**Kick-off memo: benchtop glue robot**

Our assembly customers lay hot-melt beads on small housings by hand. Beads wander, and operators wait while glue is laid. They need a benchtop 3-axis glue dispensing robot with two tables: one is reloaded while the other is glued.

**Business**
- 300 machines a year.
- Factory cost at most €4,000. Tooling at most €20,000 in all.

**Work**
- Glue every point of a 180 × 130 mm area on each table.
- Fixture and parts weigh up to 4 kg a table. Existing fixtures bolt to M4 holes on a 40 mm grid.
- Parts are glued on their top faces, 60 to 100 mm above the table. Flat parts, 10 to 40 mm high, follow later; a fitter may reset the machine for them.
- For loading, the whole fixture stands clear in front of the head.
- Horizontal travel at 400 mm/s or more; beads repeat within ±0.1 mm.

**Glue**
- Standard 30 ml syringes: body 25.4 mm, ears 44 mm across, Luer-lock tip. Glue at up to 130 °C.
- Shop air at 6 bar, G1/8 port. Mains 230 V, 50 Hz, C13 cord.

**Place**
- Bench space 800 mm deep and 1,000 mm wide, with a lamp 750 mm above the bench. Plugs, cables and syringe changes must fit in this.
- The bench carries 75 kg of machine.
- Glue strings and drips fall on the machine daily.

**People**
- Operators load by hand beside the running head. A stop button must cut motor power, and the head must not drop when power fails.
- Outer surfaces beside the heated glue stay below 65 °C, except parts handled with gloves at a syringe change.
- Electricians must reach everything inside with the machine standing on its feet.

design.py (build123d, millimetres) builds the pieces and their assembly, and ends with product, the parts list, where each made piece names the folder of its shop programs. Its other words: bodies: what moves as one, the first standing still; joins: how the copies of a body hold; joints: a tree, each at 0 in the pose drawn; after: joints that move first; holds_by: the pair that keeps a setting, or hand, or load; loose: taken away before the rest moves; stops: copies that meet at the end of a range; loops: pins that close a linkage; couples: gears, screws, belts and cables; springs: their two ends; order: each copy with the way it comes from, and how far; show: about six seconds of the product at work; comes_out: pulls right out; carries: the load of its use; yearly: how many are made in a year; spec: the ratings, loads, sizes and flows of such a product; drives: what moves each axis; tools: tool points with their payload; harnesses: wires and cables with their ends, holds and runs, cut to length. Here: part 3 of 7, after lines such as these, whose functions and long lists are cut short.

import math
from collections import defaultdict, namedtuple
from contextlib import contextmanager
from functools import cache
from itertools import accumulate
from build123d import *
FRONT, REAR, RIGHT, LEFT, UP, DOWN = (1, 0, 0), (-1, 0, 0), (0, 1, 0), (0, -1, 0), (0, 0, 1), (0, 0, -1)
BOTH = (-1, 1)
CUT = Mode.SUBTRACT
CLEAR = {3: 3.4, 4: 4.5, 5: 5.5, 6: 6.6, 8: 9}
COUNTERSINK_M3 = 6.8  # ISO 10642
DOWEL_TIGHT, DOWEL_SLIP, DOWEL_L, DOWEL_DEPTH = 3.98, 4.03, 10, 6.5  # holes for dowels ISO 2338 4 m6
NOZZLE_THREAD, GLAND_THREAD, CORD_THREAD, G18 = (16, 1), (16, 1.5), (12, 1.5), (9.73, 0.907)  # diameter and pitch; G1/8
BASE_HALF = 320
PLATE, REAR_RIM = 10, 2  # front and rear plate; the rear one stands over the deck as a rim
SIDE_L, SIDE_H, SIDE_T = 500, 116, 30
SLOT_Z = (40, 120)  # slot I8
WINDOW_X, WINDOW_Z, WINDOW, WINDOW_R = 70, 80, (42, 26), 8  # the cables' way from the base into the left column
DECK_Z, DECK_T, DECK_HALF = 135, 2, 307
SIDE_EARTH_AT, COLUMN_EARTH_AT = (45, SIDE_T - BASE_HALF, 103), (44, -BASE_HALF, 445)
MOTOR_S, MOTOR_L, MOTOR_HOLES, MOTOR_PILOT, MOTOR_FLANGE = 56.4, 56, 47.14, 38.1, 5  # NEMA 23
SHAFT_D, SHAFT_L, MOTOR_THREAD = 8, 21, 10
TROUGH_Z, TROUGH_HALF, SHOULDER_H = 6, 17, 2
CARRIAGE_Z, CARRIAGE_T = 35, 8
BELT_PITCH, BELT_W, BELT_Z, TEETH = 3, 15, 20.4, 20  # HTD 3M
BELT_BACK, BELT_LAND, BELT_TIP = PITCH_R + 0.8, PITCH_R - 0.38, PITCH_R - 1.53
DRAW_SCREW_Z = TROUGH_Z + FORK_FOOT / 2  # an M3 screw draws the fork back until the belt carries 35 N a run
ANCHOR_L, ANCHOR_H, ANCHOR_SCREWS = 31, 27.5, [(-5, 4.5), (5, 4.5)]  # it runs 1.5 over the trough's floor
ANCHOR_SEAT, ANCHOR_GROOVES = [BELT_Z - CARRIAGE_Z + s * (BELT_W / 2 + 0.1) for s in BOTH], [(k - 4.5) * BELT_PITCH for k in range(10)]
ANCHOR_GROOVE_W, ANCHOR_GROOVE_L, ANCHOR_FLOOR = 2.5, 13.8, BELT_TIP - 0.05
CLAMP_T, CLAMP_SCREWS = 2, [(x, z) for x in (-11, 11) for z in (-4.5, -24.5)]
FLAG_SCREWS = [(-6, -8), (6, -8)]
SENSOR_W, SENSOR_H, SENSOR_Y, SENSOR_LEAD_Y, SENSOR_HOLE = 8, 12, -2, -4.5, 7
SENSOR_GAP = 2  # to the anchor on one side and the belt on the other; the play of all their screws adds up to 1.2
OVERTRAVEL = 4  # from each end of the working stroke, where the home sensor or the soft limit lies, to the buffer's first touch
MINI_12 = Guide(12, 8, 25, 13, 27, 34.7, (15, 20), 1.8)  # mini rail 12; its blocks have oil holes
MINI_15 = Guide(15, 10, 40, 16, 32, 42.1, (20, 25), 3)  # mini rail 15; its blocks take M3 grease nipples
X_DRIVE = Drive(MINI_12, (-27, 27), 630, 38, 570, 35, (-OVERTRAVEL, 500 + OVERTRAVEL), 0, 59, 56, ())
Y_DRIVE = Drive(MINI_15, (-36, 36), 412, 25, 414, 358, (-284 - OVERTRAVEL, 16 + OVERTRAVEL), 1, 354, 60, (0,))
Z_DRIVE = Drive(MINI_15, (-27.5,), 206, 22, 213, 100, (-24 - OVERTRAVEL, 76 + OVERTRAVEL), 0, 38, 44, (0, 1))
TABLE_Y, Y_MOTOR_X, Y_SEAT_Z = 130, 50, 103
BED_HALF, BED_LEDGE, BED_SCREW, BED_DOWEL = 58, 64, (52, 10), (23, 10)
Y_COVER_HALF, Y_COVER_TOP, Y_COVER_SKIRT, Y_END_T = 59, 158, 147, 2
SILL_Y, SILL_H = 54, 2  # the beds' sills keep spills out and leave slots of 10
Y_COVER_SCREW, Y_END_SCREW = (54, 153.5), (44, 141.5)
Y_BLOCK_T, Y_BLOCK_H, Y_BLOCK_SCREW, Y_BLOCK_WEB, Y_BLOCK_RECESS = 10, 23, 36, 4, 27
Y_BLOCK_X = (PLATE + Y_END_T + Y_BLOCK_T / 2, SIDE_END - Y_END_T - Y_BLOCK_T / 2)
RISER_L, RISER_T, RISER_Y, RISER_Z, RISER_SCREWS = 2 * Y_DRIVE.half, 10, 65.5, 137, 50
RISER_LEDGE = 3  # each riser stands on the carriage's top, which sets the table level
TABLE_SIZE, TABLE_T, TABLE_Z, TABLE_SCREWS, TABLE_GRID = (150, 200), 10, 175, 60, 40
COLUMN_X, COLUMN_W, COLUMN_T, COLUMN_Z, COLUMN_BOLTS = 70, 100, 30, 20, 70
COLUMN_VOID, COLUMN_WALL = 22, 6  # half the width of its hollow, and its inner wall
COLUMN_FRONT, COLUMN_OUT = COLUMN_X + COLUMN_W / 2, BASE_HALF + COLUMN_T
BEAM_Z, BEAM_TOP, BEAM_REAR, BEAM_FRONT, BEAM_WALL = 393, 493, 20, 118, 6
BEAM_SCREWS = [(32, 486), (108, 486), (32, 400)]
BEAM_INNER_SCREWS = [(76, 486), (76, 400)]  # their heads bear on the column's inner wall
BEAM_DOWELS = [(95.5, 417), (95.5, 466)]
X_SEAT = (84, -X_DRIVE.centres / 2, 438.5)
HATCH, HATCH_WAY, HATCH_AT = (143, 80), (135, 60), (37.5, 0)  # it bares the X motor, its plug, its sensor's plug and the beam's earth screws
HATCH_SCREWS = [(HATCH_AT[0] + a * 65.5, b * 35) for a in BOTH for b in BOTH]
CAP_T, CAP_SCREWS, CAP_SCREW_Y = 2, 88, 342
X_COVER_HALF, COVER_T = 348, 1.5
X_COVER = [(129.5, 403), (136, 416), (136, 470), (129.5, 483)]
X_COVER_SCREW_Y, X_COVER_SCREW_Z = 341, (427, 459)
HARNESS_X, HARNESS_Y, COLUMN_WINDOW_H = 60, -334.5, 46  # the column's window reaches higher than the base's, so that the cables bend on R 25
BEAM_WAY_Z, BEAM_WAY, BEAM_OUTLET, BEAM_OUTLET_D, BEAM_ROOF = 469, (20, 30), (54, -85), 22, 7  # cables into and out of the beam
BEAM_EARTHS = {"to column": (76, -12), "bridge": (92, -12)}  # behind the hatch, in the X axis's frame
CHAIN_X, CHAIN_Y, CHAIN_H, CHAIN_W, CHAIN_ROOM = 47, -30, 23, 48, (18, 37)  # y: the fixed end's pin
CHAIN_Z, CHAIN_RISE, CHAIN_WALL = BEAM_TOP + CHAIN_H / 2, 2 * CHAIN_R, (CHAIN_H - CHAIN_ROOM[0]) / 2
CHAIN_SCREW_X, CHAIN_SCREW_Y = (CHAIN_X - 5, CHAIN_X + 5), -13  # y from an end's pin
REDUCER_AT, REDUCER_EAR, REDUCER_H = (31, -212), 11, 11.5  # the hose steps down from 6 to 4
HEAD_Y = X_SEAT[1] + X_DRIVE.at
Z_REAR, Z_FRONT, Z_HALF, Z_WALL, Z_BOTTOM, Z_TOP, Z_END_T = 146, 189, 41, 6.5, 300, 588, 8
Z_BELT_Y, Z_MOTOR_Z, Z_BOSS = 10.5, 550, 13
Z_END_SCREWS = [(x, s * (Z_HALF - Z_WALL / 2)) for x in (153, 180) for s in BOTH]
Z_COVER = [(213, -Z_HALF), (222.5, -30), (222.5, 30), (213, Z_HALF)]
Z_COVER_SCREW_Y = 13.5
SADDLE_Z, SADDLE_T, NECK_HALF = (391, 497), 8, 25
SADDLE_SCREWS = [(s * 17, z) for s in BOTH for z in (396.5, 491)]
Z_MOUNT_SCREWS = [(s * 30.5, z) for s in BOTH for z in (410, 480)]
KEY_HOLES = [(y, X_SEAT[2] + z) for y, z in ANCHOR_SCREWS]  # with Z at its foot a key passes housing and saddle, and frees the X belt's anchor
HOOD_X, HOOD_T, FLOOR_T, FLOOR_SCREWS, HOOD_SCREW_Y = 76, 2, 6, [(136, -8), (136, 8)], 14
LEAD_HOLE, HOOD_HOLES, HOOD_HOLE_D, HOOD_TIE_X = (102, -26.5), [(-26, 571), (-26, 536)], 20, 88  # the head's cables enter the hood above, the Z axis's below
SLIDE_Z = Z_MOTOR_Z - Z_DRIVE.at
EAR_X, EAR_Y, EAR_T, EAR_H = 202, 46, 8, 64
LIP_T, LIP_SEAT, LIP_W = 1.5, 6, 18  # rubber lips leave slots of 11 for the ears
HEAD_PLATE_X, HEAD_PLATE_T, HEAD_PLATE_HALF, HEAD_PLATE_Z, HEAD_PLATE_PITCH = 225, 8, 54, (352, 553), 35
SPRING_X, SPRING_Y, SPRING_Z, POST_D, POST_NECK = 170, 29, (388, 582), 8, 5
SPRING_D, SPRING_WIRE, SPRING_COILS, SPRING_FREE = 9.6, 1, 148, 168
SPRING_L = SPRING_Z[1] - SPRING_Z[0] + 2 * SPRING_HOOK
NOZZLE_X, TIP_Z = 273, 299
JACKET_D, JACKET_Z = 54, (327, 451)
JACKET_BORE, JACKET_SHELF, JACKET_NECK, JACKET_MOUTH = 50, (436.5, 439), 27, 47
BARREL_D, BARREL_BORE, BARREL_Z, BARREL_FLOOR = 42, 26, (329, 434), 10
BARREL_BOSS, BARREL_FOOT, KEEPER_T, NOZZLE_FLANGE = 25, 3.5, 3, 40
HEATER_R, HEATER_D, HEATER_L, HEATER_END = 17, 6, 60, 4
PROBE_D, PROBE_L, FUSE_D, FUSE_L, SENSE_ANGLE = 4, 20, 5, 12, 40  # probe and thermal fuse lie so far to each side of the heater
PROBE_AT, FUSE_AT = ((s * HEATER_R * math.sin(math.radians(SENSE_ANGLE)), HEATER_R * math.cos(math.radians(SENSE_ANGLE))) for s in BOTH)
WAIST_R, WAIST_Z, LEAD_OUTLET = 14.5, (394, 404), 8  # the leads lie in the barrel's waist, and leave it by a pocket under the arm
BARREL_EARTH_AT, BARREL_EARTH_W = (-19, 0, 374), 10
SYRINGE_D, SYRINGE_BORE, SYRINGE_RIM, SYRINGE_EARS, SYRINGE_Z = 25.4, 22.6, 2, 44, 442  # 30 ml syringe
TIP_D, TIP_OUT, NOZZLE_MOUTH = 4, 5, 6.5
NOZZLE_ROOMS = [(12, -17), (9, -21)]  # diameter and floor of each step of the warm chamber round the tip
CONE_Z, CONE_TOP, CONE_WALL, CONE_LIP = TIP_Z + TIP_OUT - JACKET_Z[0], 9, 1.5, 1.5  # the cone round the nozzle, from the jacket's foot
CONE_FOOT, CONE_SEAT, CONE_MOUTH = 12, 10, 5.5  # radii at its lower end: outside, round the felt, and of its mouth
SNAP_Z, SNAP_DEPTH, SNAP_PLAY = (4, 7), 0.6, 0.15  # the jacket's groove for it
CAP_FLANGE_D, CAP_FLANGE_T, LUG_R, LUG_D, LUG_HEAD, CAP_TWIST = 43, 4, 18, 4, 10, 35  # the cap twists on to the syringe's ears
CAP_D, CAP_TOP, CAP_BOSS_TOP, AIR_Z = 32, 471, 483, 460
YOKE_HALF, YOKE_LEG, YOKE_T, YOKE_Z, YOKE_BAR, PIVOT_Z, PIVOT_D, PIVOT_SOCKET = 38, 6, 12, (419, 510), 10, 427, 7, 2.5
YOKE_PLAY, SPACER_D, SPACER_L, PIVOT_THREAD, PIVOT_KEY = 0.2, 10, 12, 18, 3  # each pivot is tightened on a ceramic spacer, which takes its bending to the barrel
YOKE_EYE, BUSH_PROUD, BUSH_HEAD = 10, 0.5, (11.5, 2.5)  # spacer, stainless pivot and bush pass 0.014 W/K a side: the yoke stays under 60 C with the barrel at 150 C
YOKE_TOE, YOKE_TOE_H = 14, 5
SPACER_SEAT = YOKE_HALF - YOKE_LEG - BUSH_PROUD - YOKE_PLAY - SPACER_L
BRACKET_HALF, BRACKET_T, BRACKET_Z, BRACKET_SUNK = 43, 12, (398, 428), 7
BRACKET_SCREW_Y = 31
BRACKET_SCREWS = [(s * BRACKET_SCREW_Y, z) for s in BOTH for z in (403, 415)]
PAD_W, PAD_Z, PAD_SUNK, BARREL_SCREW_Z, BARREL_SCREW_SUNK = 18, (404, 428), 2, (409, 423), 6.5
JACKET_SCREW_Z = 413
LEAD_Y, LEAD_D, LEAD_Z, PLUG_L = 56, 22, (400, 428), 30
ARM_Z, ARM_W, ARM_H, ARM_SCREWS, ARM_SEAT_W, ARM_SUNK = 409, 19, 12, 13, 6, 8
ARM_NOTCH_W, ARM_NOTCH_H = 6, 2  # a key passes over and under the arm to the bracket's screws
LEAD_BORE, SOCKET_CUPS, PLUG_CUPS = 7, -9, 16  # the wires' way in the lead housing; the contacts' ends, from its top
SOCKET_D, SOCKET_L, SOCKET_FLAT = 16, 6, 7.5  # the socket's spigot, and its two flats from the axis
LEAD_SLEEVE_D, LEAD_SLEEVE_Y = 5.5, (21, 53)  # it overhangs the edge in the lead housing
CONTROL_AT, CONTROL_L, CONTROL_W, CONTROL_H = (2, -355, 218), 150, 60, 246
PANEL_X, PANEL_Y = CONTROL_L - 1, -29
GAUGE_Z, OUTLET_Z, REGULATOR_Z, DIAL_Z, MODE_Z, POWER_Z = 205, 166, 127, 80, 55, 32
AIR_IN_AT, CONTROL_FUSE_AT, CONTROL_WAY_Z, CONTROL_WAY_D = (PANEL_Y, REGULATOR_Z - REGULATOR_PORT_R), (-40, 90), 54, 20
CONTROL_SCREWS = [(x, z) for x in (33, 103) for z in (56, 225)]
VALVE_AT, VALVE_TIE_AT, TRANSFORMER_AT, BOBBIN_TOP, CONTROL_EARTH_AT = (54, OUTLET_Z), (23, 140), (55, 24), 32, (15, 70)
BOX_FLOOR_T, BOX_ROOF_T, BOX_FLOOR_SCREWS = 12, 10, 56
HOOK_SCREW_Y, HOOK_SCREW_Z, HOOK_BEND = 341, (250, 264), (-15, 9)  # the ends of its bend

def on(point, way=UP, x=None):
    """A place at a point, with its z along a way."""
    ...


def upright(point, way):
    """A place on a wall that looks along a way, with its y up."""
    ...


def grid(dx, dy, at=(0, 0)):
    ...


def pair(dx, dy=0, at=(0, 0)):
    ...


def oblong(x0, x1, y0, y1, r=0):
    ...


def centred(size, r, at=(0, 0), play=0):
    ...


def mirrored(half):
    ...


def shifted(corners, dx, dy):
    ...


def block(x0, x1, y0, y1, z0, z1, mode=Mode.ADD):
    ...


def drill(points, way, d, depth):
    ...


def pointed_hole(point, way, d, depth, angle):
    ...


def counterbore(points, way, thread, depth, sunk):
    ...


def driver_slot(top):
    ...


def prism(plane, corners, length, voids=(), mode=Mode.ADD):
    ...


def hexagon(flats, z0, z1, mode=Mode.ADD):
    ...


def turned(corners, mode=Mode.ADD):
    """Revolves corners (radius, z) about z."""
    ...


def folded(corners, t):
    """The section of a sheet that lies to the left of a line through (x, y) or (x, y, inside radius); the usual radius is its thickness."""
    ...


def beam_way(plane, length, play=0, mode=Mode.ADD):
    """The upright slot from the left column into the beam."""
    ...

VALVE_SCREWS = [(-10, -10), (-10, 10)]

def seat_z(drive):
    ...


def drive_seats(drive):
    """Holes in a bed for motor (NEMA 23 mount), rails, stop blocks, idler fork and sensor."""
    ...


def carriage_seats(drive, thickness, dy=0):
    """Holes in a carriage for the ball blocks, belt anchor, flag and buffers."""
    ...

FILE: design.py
def make_belt_anchor():
    """Hangs under the carriage inside the belt's loop; the clamp keeps the teeth of both ends in its grooves."""
    with BuildPart() as anchor:
        block(-ANCHOR_L / 2, ANCHOR_L / 2, 1, BELT_BACK, -ANCHOR_H, 0)
        block(-ANCHOR_L / 2, ANCHOR_L / 2, 0, SENSOR_Y + SENSOR_W / 2 + SENSOR_GAP, -ANCHOR_H, TROUGH_Z + SENSOR_H + SENSOR_GAP - CARRIAGE_Z, CUT)  # passes the home sensor
        block(-ANCHOR_L / 2, ANCHOR_L / 2, BELT_LAND, BELT_BACK, *ANCHOR_SEAT, CUT)
        with BuildSketch(Plane.XZ.offset(-BELT_LAND)):  # grooves for the belt's teeth
            with Locations(*[(x, BELT_Z - CARRIAGE_Z) for x in ANCHOR_GROOVES]):
                SlotCenterToCenter(ANCHOR_GROOVE_L, ANCHOR_GROOVE_W, rotation=90)
        extrude(amount=BELT_LAND - ANCHOR_FLOOR, both=True, mode=CUT)
        drill([(x, y, 0) for x, y in ANCHOR_SCREWS], DOWN, 3, 10)
        drill([(x, 1, z) for x, z in CLAMP_SCREWS], RIGHT, 3, BELT_BACK)
    return anchor.part


def make_belt_clamp():
    with BuildPart() as clamp:
        prism(Plane.XY, oblong(-ANCHOR_L / 2, ANCHOR_L / 2, 0.5, ANCHOR_H, 1), CLAMP_T)
        drill([(x, -z, 0) for x, z in CLAMP_SCREWS], UP, CLEAR[3], CLAMP_T)
    return clamp.part


def make_home_flag():
    """Its sole passes 1.5 over the sensor's face: it covers half of it at the end of the working stroke, and all of it at the buffer."""
    sole = TROUGH_Z + SENSOR_H + 1.5 - CARRIAGE_Z
    with BuildPart() as flag:
        prism(Plane.YZ.offset(-10), folded([(SENSOR_Y - SENSOR_W / 2, sole), (0, sole), (0, 0), (-11.2, 0)], 1), 20)
        for s in BOTH:
            block(s * OVERTRAVEL, s * 10, -SENSOR_W, 0, sole, sole / 2, CUT)
        drill([(x, y, 0) for x, y in FLAG_SCREWS], DOWN, CLEAR[3], 1)
    return flag.part


# ---------------------------------------------------------------- Y axes


def make_y_bed():
    """Extrusion, in the axis's frame."""
    seat, ledge = seat_z(Y_DRIVE), DECK_Z - DECK_T - Y_SEAT_Z
    half = [(29, 0, 1), (29, 11, 2), (46, 11, 2), (46, 3, 1), (BED_HALF, 3, 1), (BED_HALF, ledge - 4), (BED_LEDGE, ledge - 4), (BED_LEDGE, ledge), (BED_HALF, ledge),
            (BED_HALF, ledge + DECK_T + SILL_H), (SILL_Y, ledge + DECK_T + SILL_H), (SILL_Y, seat), (TROUGH_HALF, seat), (TROUGH_HALF, TROUGH_Z, 1)]
    start, shoulder = PLATE - Y_MOTOR_X, Y_DRIVE.rails[1] - MINI_15.width / 2
    with BuildPart() as bed:
        prism(Plane.YZ.offset(start), mirrored(half), SIDE_L)
        block(start, start + SIDE_L, shoulder - 3, shoulder, seat, seat + SHOULDER_H)  # the master rail's shoulder
        drive_seats(Y_DRIVE)
        drill([(x - Y_MOTOR_X, s * Y_BLOCK_SCREW, seat) for x in Y_BLOCK_X for s in BOTH], DOWN, 4, 10)
        for x, way in ((start, FRONT), (start + SIDE_L, REAR)):
            drill([(x, s * BED_SCREW[0], BED_SCREW[1]) for s in BOTH], way, 5, 15)
            drill([(x, s * BED_DOWEL[0], BED_DOWEL[1]) for s in BOTH], way, DOWEL_TIGHT, DOWEL_DEPTH)
    return bed.part


def make_y_end_block():
    """Its tongue takes the belt's draw screw; with the cover off, a spanner reaches it down the recess."""
    foot, screw = Y_SEAT_Z + seat_z(Y_DRIVE), DRAW_SCREW_Z - seat_z(Y_DRIVE)
    with BuildPart() as end:
        prism(Plane.YZ.offset(-Y_BLOCK_T / 2), mirrored([(10, screw - 4, 2), (10, 3, 3.5), (29, 3, 3.5), (32, 0), (53, 0), (53, Y_BLOCK_H)]), Y_BLOCK_T)
        for s in BOTH:
            block(s * Y_BLOCK_WEB / 2, s * Y_BLOCK_T / 2, -Y_BLOCK_RECESS, Y_BLOCK_RECESS, screw - 4, Y_BLOCK_H, CUT)
        drill([(-Y_BLOCK_WEB / 2, 0, screw)], FRONT, CLEAR[3], Y_BLOCK_WEB)
        drill([(0, s * Y_BLOCK_SCREW, 0) for s in BOTH], UP, CLEAR[4], Y_BLOCK_H)
        drill([(-Y_BLOCK_T / 2, s * Y_END_SCREW[0], Y_END_SCREW[1] - foot) for s in BOTH], FRONT, 4, Y_BLOCK_T)
    return end.part


def make_y_cover():
    """Extrusion; z = 0 is its top."""
    length, skirt, w = SIDE_L - 2 * Y_END_T, Y_COVER_SKIRT - Y_COVER_TOP, Y_COVER_HALF
    with BuildPart() as cover:
        prism(Plane.YZ.offset(-length / 2), mirrored([(w - 9, -3, 1), (w - 9, -8, 1), (w - 2.5, -8), (w - 2.5, skirt), (w, skirt), (w, 0, 1)]), length)
        for s in BOTH:
            drill([(s * length / 2, y, Y_COVER_SCREW[1] - Y_COVER_TOP) for y in (-Y_COVER_SCREW[0], Y_COVER_SCREW[0])], (-s, 0, 0), 3, 9)
    return cover.part


def make_y_end_plate():
    with BuildPart() as plate:
        prism(Plane.XY, mirrored([(SILL_Y - 0.3, 0.2), (SILL_Y - 0.3, SILL_H + 0.2), (Y_COVER_HALF, SILL_H + 0.2), (Y_COVER_HALF, Y_COVER_TOP - DECK_Z, 1)]), Y_END_T)
        for (y, z), thread in ((Y_COVER_SCREW, 3), (Y_END_SCREW, 4)):
            drill([(s * y, z - DECK_Z, 0) for s in BOTH], UP, CLEAR[thread], Y_END_T)
    return plate.part


def make_y_carriage():
    half = RISER_Y - RISER_T / 2 + RISER_LEDGE
    with BuildPart() as carriage:
        block(-RISER_L / 2, RISER_L / 2, -half, half, 0, CARRIAGE_T)
        carriage_seats(Y_DRIVE, CARRIAGE_T)
        for s in BOTH:
            drill([(x, s * half, CARRIAGE_T / 2) for x, _ in pair(RISER_SCREWS)], (0, -s, 0), 4, 12)
    return carriage.part


RISER_SCREW_Z = Y_SEAT_Z + CARRIAGE_Z + CARRIAGE_T / 2


def make_riser():
    height = TABLE_Z - TABLE_T - RISER_Z
    with BuildPart() as riser:
        block(-RISER_L / 2, RISER_L / 2, -RISER_T / 2, RISER_T / 2, 0, height)
        fillet(riser.edges().filter_by(Axis.Z), 2)
        block(-RISER_L / 2, RISER_L / 2, -RISER_T / 2, RISER_LEDGE - RISER_T / 2, 0, RISER_SCREW_Z + CARRIAGE_T / 2 - RISER_Z, CUT)
        counterbore([(x, RISER_T / 2, RISER_SCREW_Z - RISER_Z) for x, _ in pair(RISER_SCREWS)], LEFT, 4, RISER_T, 4)
        drill([(x, 0, height) for x, _ in pair(TABLE_SCREWS)], DOWN, 5, 15)
    return riser.part


def make_table():
    with BuildPart() as table:
        Box(*TABLE_SIZE, TABLE_T, align=(Align.CENTER, Align.CENTER, Align.MAX))
        chamfer(table.edges().filter_by(Axis.Z), 3)
        counterbore([(x, y, 0) for x, y in grid(TABLE_SCREWS, 2 * RISER_Y)], DOWN, 5, TABLE_T, 6)
        with GridLocations(TABLE_GRID, TABLE_GRID, 4, 5):  # M4, for fixtures
            Hole(2)
    return table.part


# ---------------------------------------------------------------- Bridge and X axis

X_FRAME = on(X_SEAT, FRONT, RIGHT)
X_DRAW_SCREW = (X_SEAT[0] + DRAW_SCREW_Z, COLUMN_OUT - 5, X_SEAT[2])
CHAIN_SCREWS = [(x, CHAIN_Y + CHAIN_SCREW_Y) for x in CHAIN_SCREW_X]
CONTROL_MOUNTS = [(CONTROL_AT[0] + x, CONTROL_AT[2] + z) for x, z in CONTROL_SCREWS]

def column(top_screws):
    """Extrusion; x from its middle, y outward from its inner face, z from the bench."""
    w, t = COLUMN_W / 2, COLUMN_T
    section = mirrored([(w, 0, 1), (w, t, 2.5), (29, t), (27.5, t - 1.5)])
    slots = [shifted(mirrored([(2.5, -1), (2.5, 2), (5, 2), (5, 5.5)]), x, 0) for x, _ in pair(COLUMN_BOLTS)]
    void = oblong(-COLUMN_VOID, COLUMN_VOID, COLUMN_WALL, 22.5, 2)
    with BuildPart() as post:
        prism(Plane.XY.offset(COLUMN_Z), section, BEAM_TOP - COLUMN_Z, [*slots, void])
        counterbore([(x, t, z) for x, _ in pair(COLUMN_BOLTS) for z in SLOT_Z], LEFT, 8, t, 10)
        counterbore([(x - COLUMN_X, t, z) for x, z in BEAM_SCREWS], LEFT, 5, t, 5.5)
        counterbore([(x - COLUMN_X, t, z) for x, z in BEAM_INNER_SCREWS], LEFT, 5, t, t - COLUMN_WALL)
        drill([(x - COLUMN_X, 0, z) for x, z in BEAM_DOWELS], RIGHT, DOWEL_SLIP, DOWEL_DEPTH)
        drill([(w, X_COVER_SCREW_Y - BASE_HALF, z) for z in X_COVER_SCREW_Z], REAR, 4, 12)
        drill([(x, CAP_SCREW_Y - BASE_HALF, BEAM_TOP) for x, _ in pair(top_screws)], DOWN, 4, 12)
    return post.part


def make_right_column():
    with BuildPart() as post:
        add(column(CAP_SCREWS))
        counterbore([(X_DRAW_SCREW[0] - COLUMN_X, COLUMN_T, X_DRAW_SCREW[2])], LEFT, 3, COLUMN_T, COLUMN_OUT - X_DRAW_SCREW[1])  # tensions the X belt
        drill([(COLUMN_W / 2, HOOK_SCREW_Y - BASE_HALF, z) for z in HOOK_SCREW_Z], REAR, 4, 12)
    return post.part


def make_left_column():
    with BuildPart() as post:
        add(column(BOX_FLOOR_SCREWS))
        drill([(x - COLUMN_X, COLUMN_T, z) for x, z in CONTROL_MOUNTS], LEFT, 5, 15)
        prism(Plane.XZ, centred((WINDOW[0], COLUMN_WINDOW_H), WINDOW_R, (WINDOW_X - COLUMN_X, WINDOW_Z + 8)), -COLUMN_WALL - 2, mode=CUT)
        beam_way(Plane(upright((HARNESS_X - COLUMN_X, 0, BEAM_WAY_Z), LEFT)), -COLUMN_WALL - 2, mode=CUT)
        drill([(HARNESS_X - COLUMN_X, COLUMN_T, CONTROL_AT[2] + CONTROL_WAY_Z)], LEFT, CONTROL_WAY_D, 9)  # leads to the dispense controller
        drill([(COLUMN_EARTH_AT[0] - COLUMN_X, 0, COLUMN_EARTH_AT[2])], RIGHT, 4, 10)
        mirror(about=Plane.XZ, mode=Mode.REPLACE)
    return post.part


def make_column_cap():
    with BuildPart() as cap:
        prism(Plane.XY, oblong(-COLUMN_W / 2, COLUMN_W / 2, 0, COLUMN_T, 2), CAP_T)
        drill([(x, CAP_SCREW_Y - BASE_HALF, 0) for x, _ in pair(CAP_SCREWS)], UP, CLEAR[4], CAP_T)
    return cap.part


def make_beam():
    """Extrusion, in the X axis's frame: rails and belt lie in its open front, the motor in the chamber behind."""
    low, high, rear, front = BEAM_Z - X_SEAT[2], BEAM_TOP - X_SEAT[2], BEAM_REAR - X_SEAT[0], BEAM_FRONT - X_SEAT[0]
    seat, start, shoulder = seat_z(X_DRIVE), -BASE_HALF - X_SEAT[1], X_DRIVE.rails[1] - MINI_12.width / 2
    section = [(low, rear, 2), (high, rear, 2), (high, front, 1), (high - 6.5, front), (high - 6.5, 30), (41.5, 30), (41.5, seat), (shoulder, seat), (shoulder, seat + SHOULDER_H), (TROUGH_HALF, seat + SHOULDER_H),
               (TROUGH_HALF, TROUGH_Z, 1), (-TROUGH_HALF, TROUGH_Z, 1), (-TROUGH_HALF, seat), (low + 4, seat), (low + 4, front), (low, front, 1)]
    chamber = [(low + 13, rear + BEAM_WALL, 2), (high - 13, rear + BEAM_WALL, 2), (high - 13, rear + 18, 2), (high - 7, rear + 18, 2), (high - 7, -14, 2), (high - 13, -14, 2), (high - 13, 0, 2),
               (low + 13, 0, 2), (low + 13, -14, 2), (low + 7, -14, 2), (low + 7, rear + 18, 2), (low + 13, rear + 18, 2)]
    with BuildPart() as beam:
        prism(Plane.YZ.offset(start), section, 2 * BASE_HALF, [chamber, oblong(33, high - 7, 5, 15, 2), oblong(low + 6, -32, 5, 15, 2)])
        drive_seats(X_DRIVE)
        drill([(x, y, MOTOR_THREAD) for x, y in grid(MOTOR_HOLES, MOTOR_HOLES)], UP, CLEAR[4], seat)  # the motor's holes are tapped from the front
        prism(Plane.XY.offset(rear), centred(HATCH_WAY, 5.5, HATCH_AT), 7, mode=CUT)  # the motor goes in from behind
        drill([(x, y, rear) for x, y in HATCH_SCREWS], UP, 3, 7)
        for u, way in ((start, FRONT), (start + 2 * BASE_HALF, REAR)):
            for points, d, depth in ((BEAM_SCREWS + BEAM_INNER_SCREWS, 5, 14), (BEAM_DOWELS, DOWEL_TIGHT, DOWEL_DEPTH)):
                drill([(u, z - X_SEAT[2], x - X_SEAT[0]) for x, z in points], way, d, depth)
        drill([(y - X_SEAT[1], high, x - X_SEAT[0]) for x, y in CHAIN_SCREWS], LEFT, 4, 13)
        drill([(x, y, 0) for x, y in BEAM_EARTHS.values()], UP, 4, TROUGH_Z)
        drill([(REDUCER_AT[1] - X_SEAT[1], high, REDUCER_AT[0] + REDUCER_EAR - X_SEAT[0])], LEFT, 3, 9)
        drill([(BEAM_OUTLET[1] - X_SEAT[1], high, BEAM_OUTLET[0] - X_SEAT[0])], LEFT, BEAM_OUTLET_D, BEAM_ROOF + 1)  # cables into the chain
    return beam.part


def make_motor_hatch():
    with BuildPart() as hatch:
        prism(Plane.XY, centred(HATCH, 3, HATCH_AT), COVER_T)
        drill([(x, y, 0) for x, y in HATCH_SCREWS], UP, CLEAR[3], COVER_T)
        with BuildSketch():
            with GridLocations(1, 9, 1, 5):
                SlotOverall(40, 4)
        extrude(amount=COVER_T, mode=CUT)
    return hatch.part


def make_x_cover():
    """x from the columns' front, z from the beam's underside."""
    with BuildPart() as cover:
        prism(Plane.XZ.offset(-X_COVER_HALF), shifted(folded(X_COVER, COVER_T), -COLUMN_FRONT, -BEAM_Z), 2 * X_COVER_HALF)
        drill([(0, s * X_COVER_SCREW_Y, z - BEAM_Z) for s in BOTH for z in X_COVER_SCREW_Z], FRONT, CLEAR[4], 20)
    return cover.part


def make_cover_block():
    """Closes the X cover's end, and meets the carriage's buffer; z from the cover's middle, y outward from its screws."""
    middle = sum(X_COVER_SCREW_Z) / 2
    face = shifted(folded(X_COVER, COVER_T)[len(X_COVER):], -COLUMN_FRONT, -middle)
    with BuildPart() as spacer:
        prism(Plane.XZ.offset(-6), [*face, (0, face[-1][1]), (0, face[0][1])], 6 + X_COVER_SCREW_Y - BASE_HALF)
        drill([(0, 0, z - middle) for z in X_COVER_SCREW_Z], FRONT, CLEAR[4], 20)
    return spacer.part


def make_x_carriage():
    """Its necks reach out above and below the cover."""
    low, high = (z - X_SEAT[2] for z in SADDLE_Z)
    with BuildPart() as carriage:
        prism(Plane.XY, mirrored([(NECK_HALF, low, 2), (NECK_HALF, -41.5, 3.5), (X_DRIVE.half, -41.5, 2), (X_DRIVE.half, 43, 2), (NECK_HALF, 43, 3.5), (NECK_HALF, high, 2)]), CARRIAGE_T)
        carriage_seats(X_DRIVE, CARRIAGE_T)
        drill([(y, z - X_SEAT[2], 0) for y, z in SADDLE_SCREWS], UP, 4, CARRIAGE_T)
    return carriage.part


SADDLE_DEPTH = Z_REAR - X_SEAT[0] - CARRIAGE_Z - CARRIAGE_T


def make_saddle():
    """Bridges the X cover; x from the Z housing's back, z from its own foot."""
    low, high = SADDLE_Z
    with BuildPart() as saddle:
        block(-SADDLE_T, 0, -Z_HALF, Z_HALF, 0, high - low)
        block(-SADDLE_DEPTH, 0, -NECK_HALF, NECK_HALF, 0, X_COVER[0][1] - 1.5 - low)
        block(-SADDLE_DEPTH, 0, -NECK_HALF, NECK_HALF, X_COVER[-1][1] + 1.5 - low, high - low)
        counterbore([(0, y, z - low) for y, z in SADDLE_SCREWS], REAR, 4, SADDLE_DEPTH, 6)
        drill([(0, y, z - low) for y, z in Z_MOUNT_SCREWS], REAR, 4, SADDLE_T)
        drill([(x - Z_REAR, y, high - low) for x, y in FLOOR_SCREWS], DOWN, 4, 9)
        drill([(0, y, z - low) for y, z in KEY_HOLES], REAR, CLEAR[4], SADDLE_T)
    return saddle.part


# ---------------------------------------------------------------- Z axis

Z_FRAME = on((Z_REAR, HEAD_Y + Z_BELT_Y, Z_MOTOR_Z), FRONT, DOWN)
Z_COVER_SCREW_Z = (Z_BOTTOM - Z_END_T / 2, Z_TOP + Z_END_T / 2)
Z_DRAW_SCREW = (Z_REAR + DRAW_SCREW_Z, Z_BELT_Y, Z_BOTTOM - 4.5)
HOOD_FOOT_SCREWS = [(s * HOOD_SCREW_Y, SADDLE_Z[1] + FLOOR_T / 2) for s in BOTH]
HOOD_TOP_SCREWS = [(y, Z_TOP + Z_END_T / 2) for y in (-25, -32)]  # beside the chain, so that the top plate comes off the plugs with the chain in place


def make_z_housing():
    """Extruded channel, in the Z axis's frame."""
    depth, inner, seat = Z_FRONT - Z_REAR, Z_HALF - Z_WALL, seat_z(Z_DRIVE)
    wall = [(Z_HALF, 0, 1), (Z_HALF, 7), (Z_HALF - 0.6, 8), (Z_HALF, 9), (Z_HALF, 16.5), (Z_HALF - 2.5, 16.5), (Z_HALF - 2.5, 20), (Z_HALF, 20),
            (Z_HALF, 30), (Z_HALF - 0.6, 31), (Z_HALF, 32), (Z_HALF, depth, 1), (inner + LIP_T, depth), (inner + LIP_T, depth - LIP_SEAT), (inner, depth - LIP_SEAT)]
    floor = [(inner, Z_BOSS), (26, Z_BOSS), (26, TROUGH_Z), (-8, TROUGH_Z), (-8, seat), (-26, seat), (-26, Z_BOSS), (-inner, Z_BOSS)]
    with BuildPart() as housing:
        prism(Plane.YZ.offset(Z_MOTOR_Z - Z_TOP), shifted([*wall, *floor, *mirrored(wall)[len(wall):]], -Z_BELT_Y, 0), Z_TOP - Z_BOTTOM)
        drive_seats(Z_DRIVE)
        drill([(Z_MOTOR_Z - z, y - Z_BELT_Y, 0) for y, z in Z_MOUNT_SCREWS + KEY_HOLES], UP, CLEAR[4], Z_BOSS)
        drill([(Z_MOTOR_Z - SPRING_Z[1], SPRING_Y - Z_BELT_Y, 0)], UP, 4, Z_BOSS)
        for z, way in ((Z_TOP, FRONT), (Z_BOTTOM, REAR)):
            drill([(Z_MOTOR_Z - z, y - Z_BELT_Y, x - Z_REAR) for x, y in Z_END_SCREWS], way, 3, 11)
    return housing.part


def make_dust_lip():
    with BuildPart() as lip:
        prism(Plane.XY, [(0, -LIP_T / 2), (LIP_W, -LIP_T / 2, 0.6), (LIP_W, LIP_T / 2, 0.6), (0, LIP_T / 2)], Z_TOP - Z_BOTTOM)
    return lip.part


def z_end_plate(rear):
    """x from the housing's back; z = 0 is the plate's underside."""
    nose = Z_COVER[1][0] - COVER_T
    corners = [(rear, -Z_HALF, 1), (nose - 10.5, -Z_HALF), (nose, -28.8), (nose, 28.8), (nose - 10.5, Z_HALF), (rear, Z_HALF, 1)]
    with BuildPart() as plate:
        prism(Plane.XY, shifted(corners, -Z_REAR, 0), Z_END_T)
        drill([(x - Z_REAR, y, 0) for x, y in Z_END_SCREWS], UP, CLEAR[3], Z_END_T)
        drill([(nose - Z_REAR, s * Z_COVER_SCREW_Y, Z_END_T / 2) for s in BOTH], REAR, 3, 11)
    return plate.part


def make_z_bottom_plate():
    x, y, z = Z_DRAW_SCREW
    with BuildPart() as plate:
        add(z_end_plate(Z_REAR))
        counterbore([(x - Z_REAR, y, 0)], UP, 3, Z_END_T, z - Z_BOTTOM + Z_END_T)  # tensions the Z belt
    return plate.part


def make_z_top_plate():
    with BuildPart() as plate:
        add(z_end_plate(HOOD_X))
        drill([(HOOD_X - Z_REAR, y, z - Z_TOP) for y, z in HOOD_TOP_SCREWS], FRONT, 3, 9)
        drill([(LEAD_HOLE[0] - Z_REAR, LEAD_HOLE[1], 0)], UP, HOOD_HOLE_D, Z_END_T)
    return plate.part


def make_z_cover():
    with BuildPart() as cover:
        prism(Plane.XY.offset(-Z_END_T), shifted(folded(Z_COVER, COVER_T), -Z_COVER[1][0], 0), Z_TOP - Z_BOTTOM + 2 * Z_END_T)
        drill([(0, s * Z_COVER_SCREW_Y, z - Z_BOTTOM) for s in BOTH for z in Z_COVER_SCREW_Z], REAR, CLEAR[3], COVER_T)
    return cover.part


def make_motor_floor():
    with BuildPart() as floor:
        prism(Plane.XY, oblong(HOOD_X - Z_REAR, 0, -Z_HALF, Z_HALF, 1), FLOOR_T)
        drill([(x - Z_REAR, y, 0) for x, y in FLOOR_SCREWS], UP, CLEAR[4], FLOOR_T)
        drill([(HOOD_X - Z_REAR, s * HOOD_SCREW_Y, FLOOR_T / 2) for s in BOTH], FRONT, 3, 9)
    return floor.part


def make_motor_hood():
    """Shuts in the Z motor; its tab carries the cable chain's moving end. x from its inside, z from the motor floor's underside."""
    foot, t, w = SADDLE_Z[1], HOOD_T, Z_HALF + 1
    reach, tab = Z_REAR - HOOD_X - 1.5, BEAM_TOP + CHAIN_RISE + CHAIN_H + t - foot
    with BuildPart() as hood:
        prism(Plane.XY.offset(FLOOR_T + 0.3), folded([(reach, w), (-t, w), (-t, -w), (reach, -w)], t), Z_TOP - foot - FLOOR_T - 0.6)
        prism(Plane.XZ.offset(-22), folded([(0, -2), (0, tab), (-45, tab)], t), 44)
        block(-t, 0, HOOD_TOP_SCREWS[1][0] - 4, 0, Z_TOP - foot - 1, Z_TOP + Z_END_T - foot)
        drill([(0, y, z - foot) for y, z in HOOD_FOOT_SCREWS + HOOD_TOP_SCREWS], REAR, CLEAR[3], t)
        drill([(x - HOOD_X, CHAIN_SCREW_Y, tab) for x in CHAIN_SCREW_X], DOWN, CLEAR[4], t)
        drill([(0, y, z - foot) for y, z in HOOD_HOLES], REAR, HOOD_HOLE_D, t)  # cables from the chain
    return hood.part


def make_z_carriage():
    """In the Z axis's frame, centred on the housing; its ears reach round the cover, and its tail carries the spring's post."""
    base = Z_REAR + CARRIAGE_Z
    wing, ear, body = EAR_X - base, HEAD_PLATE_X - base, Z_HALF - Z_WALL - 1
    half, tail, side = Z_DRIVE.half, SLIDE_Z - SPRING_Z[0] + POST_D / 2, SPRING_Y - POST_D
    with BuildPart() as carriage:
        prism(Plane.XY, [(-half, -body), (half, -body), (half, side, 5.5), (tail, side, 2), (tail, body, 2), (-half, body)], wing + EAR_T)
        prism(Plane.YZ.offset(-EAR_H / 2), mirrored([(EAR_Y + EAR_T / 2, wing), (EAR_Y + EAR_T / 2, ear), (EAR_Y - EAR_T / 2, ear), (EAR_Y - EAR_T / 2, wing + EAR_T)]), EAR_H)
        fillet([edge for edge in carriage.edges().filter_by(Axis.Z) if math.dist((abs(edge.center().X), abs(edge.center().Y)), (EAR_H / 2, body)) < 0.01], 5.5)
        carriage_seats(Z_DRIVE, wing + EAR_T, Z_BELT_Y)
        drill([(x, y, ear) for x, y in grid(HEAD_PLATE_PITCH, 2 * EAR_Y)], DOWN, 4, 12)
        drill([(SLIDE_Z - SPRING_Z[0], SPRING_Y, 0)], UP, 4, 10)
    return carriage.part


def make_spring_post():
    groove, r, neck = SPRING_X - Z_REAR - Z_BOSS, POST_D / 2, POST_NECK / 2
    with BuildPart() as post:
        turned([(0, -7), (1.5, -7), (2, -6.5), (2, -1.6), (1.5, -1.6), (1.5, 0), (r, 0), (r, groove - 1), (neck, groove - 1), (neck, groove + 1), (r, groove + 1), (r, groove + 3.5), (0, groove + 3.5)])
        driver_slot(groove + 3.5)
    return post.part


def make_z_spring():
    """Tension spring, hooked on both posts; it takes half the weight of slide and holder off the motor at mid-stroke."""
    r, length, lead = (SPRING_D - SPRING_WIRE) / 2, SPRING_L, 10
    eye, pitch = SPRING_D / 2, (length - 2 * lead) / SPRING_COILS
    with BuildPart() as spring:
        with BuildLine() as wire:
            first = ThreePointArc((0, r, eye), (0, 0, eye - r), (0, -r, eye))
            coils = [Helix(pitch, 2 * pitch, r, (0, 0, lead + k * pitch)) for k in range(0, SPRING_COILS, 2)]
            last = ThreePointArc((0, r, length - eye), (0, 0, length - eye + r), (0, -r, length - eye))
            for a, b in ((first, coils[0]), (coils[-1], last)):
                Spline(a @ 1, b @ 0, tangents=(a % 1, b % 0))
        with BuildSketch(Plane(first @ 0, z_dir=first % 0)):
            Circle(SPRING_WIRE / 2)
        sweep(path=wire.wire())
    return spring.part


def make_head_plate():
    """y up from the carriage's middle. In its lowest holes the tip works 48 to 148 over the tables; the spare holes set it 35 or 70 lower, for flat work."""
    low, high = (z - SLIDE_Z for z in HEAD_PLATE_Z)
    with BuildPart() as plate:
        prism(Plane.XY, oblong(-HEAD_PLATE_HALF, HEAD_PLATE_HALF, low, high, 1), HEAD_PLATE_T)
        drill([(s * EAR_Y, (k - 0.5) * HEAD_PLATE_PITCH, 0) for s in BOTH for k in range(4)], UP, CLEAR[4], HEAD_PLATE_T)
        drill([(s * EAR_Y, (k - 0.5) * HEAD_PLATE_PITCH, HEAD_PLATE_T) for s in BOTH for k in range(4)], DOWN, 9, 4.5)
        drill([(y, z - SLIDE_Z, 0) for y, z in BRACKET_SCREWS], UP, 4, HEAD_PLATE_T)
        drill([(y, low + z, 0) for y, z in ((-8, 6), (0, 6), (8, 6), (-8, 14), (8, 14), (0, 26))], UP, 4, HEAD_PLATE_T)
    return plate.part


# ---------------------------------------------------------------- Heated holder

BRACKET_X = HEAD_PLATE_X + HEAD_PLATE_T
KEEPER_SCREWS = pair(2 * HEATER_R)
# The seats of heater, probe and thermal fuse: place, diameter, depth, and the hole that takes the leads on to the waist
BARREL_SEATS = [((0, HEATER_R), HEATER_D, HEATER_L, 4.5), (PROBE_AT, PROBE_D + 0.02, PROBE_L, 3.5), (FUSE_AT, FUSE_D + 0.02, FUSE_L, 4.5)]
# The barrel's two pockets, which open into its waist: the way they look, their width, and the ends of their floor's middle line
BARREL_POCKETS = {"leads": (RIGHT, LEAD_OUTLET, [(0, WAIST_R + 0.2, z - BARREL_Z[0]) for z in (sum(WAIST_Z) / 2, ARM_Z)]),
                  "earth tag": (REAR, BARREL_EARTH_W, [(*BARREL_EARTH_AT[:2], z - BARREL_Z[0]) for z in (WAIST_Z[0] + 2, BARREL_EARTH_AT[2])])}


def make_holder_bracket():
    low, high = BRACKET_Z
    with BuildPart() as bracket:
        prism(Plane.XY, oblong(-BRACKET_HALF, BRACKET_HALF, 0, high - low, 4), BRACKET_T)
        block(-PAD_W / 2, PAD_W / 2, 0, high - low, BRACKET_T - PAD_SUNK, BRACKET_T, CUT)  # keys the heat pad
        counterbore([(y, z - low, BRACKET_T) for y, z in BRACKET_SCREWS], DOWN, 4, BRACKET_T, BRACKET_SUNK)
        counterbore([(0, z - low, 0) for z in BARREL_SCREW_Z], UP, 4, BRACKET_T, BARREL_SCREW_SUNK)
    return bracket.part


def make_heat_pad():
    """Keeps the barrel's heat from the head plate; keyed in the bracket and saddled on the barrel, it sets the barrel upright. The origin lies on the barrel's axis."""
    (low, high), back, half = PAD_Z, BRACKET_X + BRACKET_T - PAD_SUNK - NOZZLE_X, PAD_W / 2 - 0.03
    with BuildPart() as pad:
        block(back, 0, -half, half, 0, high - low)
        drill([(0, 0, 0)], UP, BARREL_D, high - low)
        drill([(back, 0, z - low) for z in BARREL_SCREW_Z], FRONT, CLEAR[4], -back)
    return pad.part


def make_barrel():
    """The heated core that holds the syringe; heater, probe and thermal fuse lie in heat paste in reamed holes."""
    low, high = BARREL_Z
    r, bore, thread, (under, over) = BARREL_D / 2, BARREL_BORE / 2, NOZZLE_THREAD[0] / 2, [z - low for z in WAIST_Z]
    with BuildPart() as barrel:
        turned([(thread, 0), (BARREL_BOSS / 2, 0), (BARREL_BOSS / 2, BARREL_FOOT), (r, BARREL_FOOT), (r, under), (WAIST_R, under), (WAIST_R, over), (r, over), (r, high - low),
                (bore + 1, high - low), (bore, high - low - 2), (bore, BARREL_FLOOR), (thread, BARREL_FLOOR)])
        for way, width, (a, b) in BARREL_POCKETS.values():
            with BuildSketch(Plane((Vector(a) + Vector(b)) / 2, UP, way)):
                SlotCenterToCenter(math.dist(a, b), width)
            extrude(amount=r, mode=CUT)
        drill([(-r, 0, z - low) for z in (*BARREL_SCREW_Z, BARREL_EARTH_AT[2])], FRONT, 4, 9)
        drill([(0, -r, PIVOT_Z - low)], RIGHT, 5, BARREL_D)
        for s in BOTH:
            drill([(0, s * r, PIVOT_Z - low)], (0, -s, 0), SPACER_D + 0.5, r - SPACER_SEAT)
        drill([(0, -r, JACKET_SCREW_Z - low)], RIGHT, 4, 10)
        for point, d, length, leads in BARREL_SEATS:
            pointed_hole((*point, BARREL_FOOT), UP, d, length + 0.1, 118)
            drill([(*point, BARREL_FOOT)], UP, leads, under - BARREL_FOOT)
        drill([(x, y, BARREL_FOOT) for x, y in KEEPER_SCREWS], UP, 3, 10)
        drill([(x, r, ARM_Z - low) for x, _ in pair(ARM_SCREWS)], LEFT, 3, r)
    return barrel.part


def make_heater_keeper():
    """Screwed under the barrel, it keeps heater, probe and thermal fuse in their holes, carries the lagging and centres the jacket."""
    with BuildPart() as keeper:
        turned(oblong(BARREL_BOSS / 2 + 0.1, JACKET_BORE / 2 - 0.3, 0, KEEPER_T))
        with Locations(*[(x, y, KEEPER_T) for x, y in KEEPER_SCREWS]):
            CounterSinkHole(CLEAR[3] / 2, COUNTERSINK_M3 / 2, counter_sink_angle=90)
    return keeper.part


def jacket_openings():
    """For the heat pad, the yoke's spacers, the jacket's screw and the lead arm; z = 0 is the jacket's foot."""
    low, r = JACKET_Z[0], JACKET_D / 2
    prism(Plane.YZ.offset(-r), centred((PAD_W, PAD_Z[1] - PAD_Z[0]), 2.7, (0, sum(PAD_Z) / 2 - low), 1), 10, mode=CUT)
    drill([(0, -r, PIVOT_Z - low)], RIGHT, SPACER_D + 0.5, JACKET_D)
    drill([(0, -r, JACKET_SCREW_Z - low)], RIGHT, CLEAR[4], 8)
    prism(Plane.XZ.offset(-r), centred((ARM_W, ARM_H), 2.7, (0, ARM_Z - low), 1), 10, mode=CUT)


def make_jacket():
    """Slides down over the lagging while the leads lie coiled in the barrel's waist; they are then drawn out through its window."""
    height, under, over = (z - JACKET_Z[0] for z in (JACKET_Z[1], *JACKET_SHELF))
    r, bore, mouth, neck = JACKET_D / 2, JACKET_BORE / 2, JACKET_MOUTH / 2, JACKET_NECK / 2
    with BuildPart() as jacket:
        turned([(bore, 0), (r, 0, 1), *snap_ring(), (r, height, 1), (mouth, height), (mouth, over), (neck + 1, over), (neck, over - 1), (neck, under), (bore, under)])
        jacket_openings()
    return jacket.part


def make_nozzle():
    """z = 0 seats under the barrel. A hollow cone that keeps the tip warm and stands 1.25 or more clear of it; unscrewed, it bares the tip's hexagon from below."""
    end, r, flange, top, mouth = TIP_Z + TIP_OUT - BARREL_Z[0], NOZZLE_THREAD[0] / 2, NOZZLE_FLANGE / 2, BARREL_FLOOR - 0.5, NOZZLE_MOUTH / 2
    with BuildPart() as nozzle:
        turned([(mouth, end), (4, end), (14, -3), (14, -2), (flange, -2), (flange, 0), (r - 0.75, 0), (r - 0.75, 2), (r, 2), (r, top - 0.7), (r - 0.7, top), (mouth, top)])
        for d, floor in NOZZLE_ROOMS:
            pointed_hole((0, 0, top), DOWN, d, top - floor, 140)
        drill([(s * (flange - 3), 0, 0) for s in BOTH], DOWN, 3.2, 2)  # for a pin spanner
    return nozzle.part


def snap_ring(play=0):
    """The groove round the jacket's foot, or with play the bead that snaps into it."""
    r, (low, high) = JACKET_D / 2, SNAP_Z
    inside = r - SNAP_DEPTH + play
    return [(r, low + play), (inside, low + SNAP_DEPTH), (inside, high - SNAP_DEPTH), (r, high - play)]


def make_nozzle_cone():
    """Keeps fingers off the nozzle; z = 0 meets the jacket's foot. It is pulled off before the nozzle is unscrewed."""
    r, seat = JACKET_D / 2, CONE_Z + CONE_LIP
    with BuildPart() as cone:
        turned([(CONE_MOUTH, CONE_Z), (CONE_FOOT, CONE_Z, 1), (r + CONE_WALL, 0), (r + CONE_WALL, CONE_TOP), (r, CONE_TOP), *snap_ring(SNAP_PLAY)[::-1],
                (r, 0), (JACKET_BORE / 2, 0), (CONE_SEAT, seat), (CONE_MOUTH, seat)])
    return cone.part


def make_nozzle_felt():
    """Fills the room between nozzle and cone, 4 thick or more; z = 0 is the jacket's foot."""
    seat = CONE_Z + CONE_LIP
    with BuildPart() as felt:
        turned([(4.7, seat), (CONE_SEAT, seat), (JACKET_BORE / 2, 0), (14, 0), (14, -1)])
    return felt.part


CAP_Z = SYRINGE_Z + SYRINGE_RIM


def make_air_cap():
    """z = 0 bears on the syringe's rim. Its two lugs hook under the ears, so that it lifts the syringe and its tip out of the holder."""
    plug, top, boss = SYRINGE_BORE / 2 - 0.15, CAP_TOP - CAP_Z, CAP_BOSS_TOP - CAP_Z
    with BuildPart() as cap:
        turned([(0, -12), (plug - 1, -12), (plug, -10), (plug, -7.3), (9.65, -7.3), (9.65, -4.7), (plug, -4.7), (plug, 0), (CAP_FLANGE_D / 2, 0), (CAP_FLANGE_D / 2, CAP_FLANGE_T),
                (CAP_D / 2, CAP_FLANGE_T), (CAP_D / 2, top, 0.8), (8, top), (8, boss, 0.8), (3, boss), (3, boss - 1.5), (0, boss - 1.5)])
        drill([(0, s * LUG_R, 0) for s in BOTH], UP, 3, CAP_FLANGE_T)
        drill([(CAP_D / 2, 0, AIR_Z - CAP_Z)], REAR, 16, 2.2)
        drill([(CAP_D / 2, 0, AIR_Z - CAP_Z)], REAR, 9.73, 11.5)  # G1/8 port
        drill([(CAP_D / 2, 0, AIR_Z - CAP_Z)], REAR, 3.5, CAP_D / 2)
        drill([(0, 0, -12)], UP, 4, AIR_Z - CAP_Z + 15)
    return cap.part


def make_cap_lug():
    """z = 0 seats under the air cap; an ear of the syringe turns under its head as far as its neck."""
    neck, r, head, end = SYRINGE_RIM + 0.2, LUG_D / 2, LUG_HEAD / 2, -CAP_FLANGE_T
    with BuildPart() as lug:
        turned([(0, end), (1.2, end), (1.5, end + 0.3), (1.5, -1.1), (1.15, -1.1), (1.15, 0), (r, 0), (r, neck), (head - 1, neck), (head, neck + 0.5), (head, neck + 2.3), (0, neck + 2.3)])
        driver_slot(neck + 2.3)
    return lug.part


def make_yoke():
    """The pivots' axis is y. Open, its toe stands on the lead arm: the cap lifts out behind the bar, and the legs stop short of the air hose."""
    low, high = (z - PIVOT_Z for z in YOKE_Z)
    inner = YOKE_HALF - YOKE_LEG
    with BuildPart() as yoke:
        prism(Plane.YZ.offset(-YOKE_T / 2), mirrored([(inner, high - YOKE_BAR, 3.5), (inner, low), (YOKE_HALF, low), (YOKE_HALF, high, 1.5)]), YOKE_T)
        block(0, YOKE_TOE, inner, YOKE_HALF, 0, YOKE_TOE_H)
        drill([(0, -YOKE_HALF, 0)], RIGHT, YOKE_EYE, 2 * YOKE_HALF)
        drill([(0, 0, high)], DOWN, 5, YOKE_BAR)
    return yoke.part


def make_yoke_pivot():
    """z = 0 seats on its spacer."""
    neck, r, end = YOKE_LEG + YOKE_PLAY, PIVOT_D / 2 - 0.05, -PIVOT_THREAD
    with BuildPart() as pivot:
        turned([(0, end), (2, end), (2.5, end + 0.5), (2.5, -1.6), (1.9, -1.6), (1.9, 0), (r, 0), (r, neck, 0.5), (0, neck)])
        pointed_hole((0, 0, neck), DOWN, PIVOT_KEY, PIVOT_SOCKET + 1, 140)
        hexagon(PIVOT_KEY + 0.05, neck - PIVOT_SOCKET, neck, CUT)
    return pivot.part


def make_yoke_bush():
    """Pressed into the yoke's eye as far as z = 0. It keeps the pivot's heat from the yoke, and its head keeps fingers off the pivot."""
    (head, height), r, bore, end = BUSH_HEAD, YOKE_EYE / 2 + 0.025, PIVOT_D / 2, -YOKE_LEG - BUSH_PROUD
    with BuildPart() as bush:
        turned([(bore, end), (r - 0.2, end), (r, end + BUSH_PROUD), (r, 0), (head / 2, 0), (head / 2, height, 0.8), (CLEAR[4] / 2, height), (CLEAR[4] / 2, 0.5), (bore, 0.5)])
    return bush.part


def make_lead_arm():
    """Saddled on the barrel and the lead housing, it leads the wires across and keeps the heat back; z = 0 is its bore's axis."""
    with BuildPart() as arm:
        block(-ARM_W / 2, ARM_W / 2, 0, LEAD_Y - 6, -ARM_H / 2, ARM_H / 2)
        for y, d in ((0, BARREL_D), (LEAD_Y, LEAD_D)):
            drill([(0, y, -ARM_H / 2)], UP, d, ARM_H)
        for s in BOTH:
            block(-ARM_W, ARM_W, BRACKET_SCREW_Y - ARM_NOTCH_W / 2, BRACKET_SCREW_Y + ARM_NOTCH_W / 2, s * (ARM_H / 2 - ARM_NOTCH_H), s * ARM_H, CUT)
        drill([(0, 0, 0)], RIGHT, LEAD_SLEEVE_D, LEAD_Y)
        drill([(x, 0, 0) for x, _ in pair(ARM_SCREWS)], RIGHT, CLEAR[3], LEAD_Y)
    return arm.part

def make_lead_housing():
    """Carries the socket for the head cables' plug. The socket is soldered on outside it, goes straight in as the leads are drawn back, and is locked by two set screws."""
    r, height, arm = LEAD_D / 2, LEAD_Z[1] - LEAD_Z[0], ARM_Z - LEAD_Z[0]
    with BuildPart() as housing:
        turned([(0, 0), (r, 0, 0.8), (r, height), (SOCKET_D / 2, height), (SOCKET_D / 2, arm + 4), (LEAD_BORE / 2, arm + 4), (LEAD_BORE / 2, 3), (0, 3)])
        for way in (RIGHT, REAR):
            drill([(0, 0, height - SOCKET_L / 2)], way, 3, r)
        drill([(0, 0, arm)], LEFT, LEAD_SLEEVE_D, r)
        with BuildSketch(Plane.XZ.offset(-r)):  # seats for the screws' heads
            for s in BOTH:
                SlotCenterPoint((s * r, arm), (s * ARM_SCREWS / 2, arm), ARM_SEAT_W)
        extrude(amount=ARM_SUNK, mode=CUT)
        drill([(x, r, arm) for x, _ in pair(ARM_SCREWS)], LEFT, CLEAR[3], LEAD_D)
    return housing.part


# ---------------------------------------------------------------- Dispense controller

VALVE_PLACE = on((VALVE_AT[0], -COVER_T, VALVE_AT[1]), LEFT, FRONT)
VALVE_NUTS = shifted(VALVE_SCREWS, *VALVE_AT)
DIAL_TICKS = [[(Pos(PANEL_X, PANEL_Y, DIAL_Z) * Rot(angle, 0, 0) * Pos(0, 0, r)).position for r in (11, 14.5)] for angle in range(-60, 241, 30)]
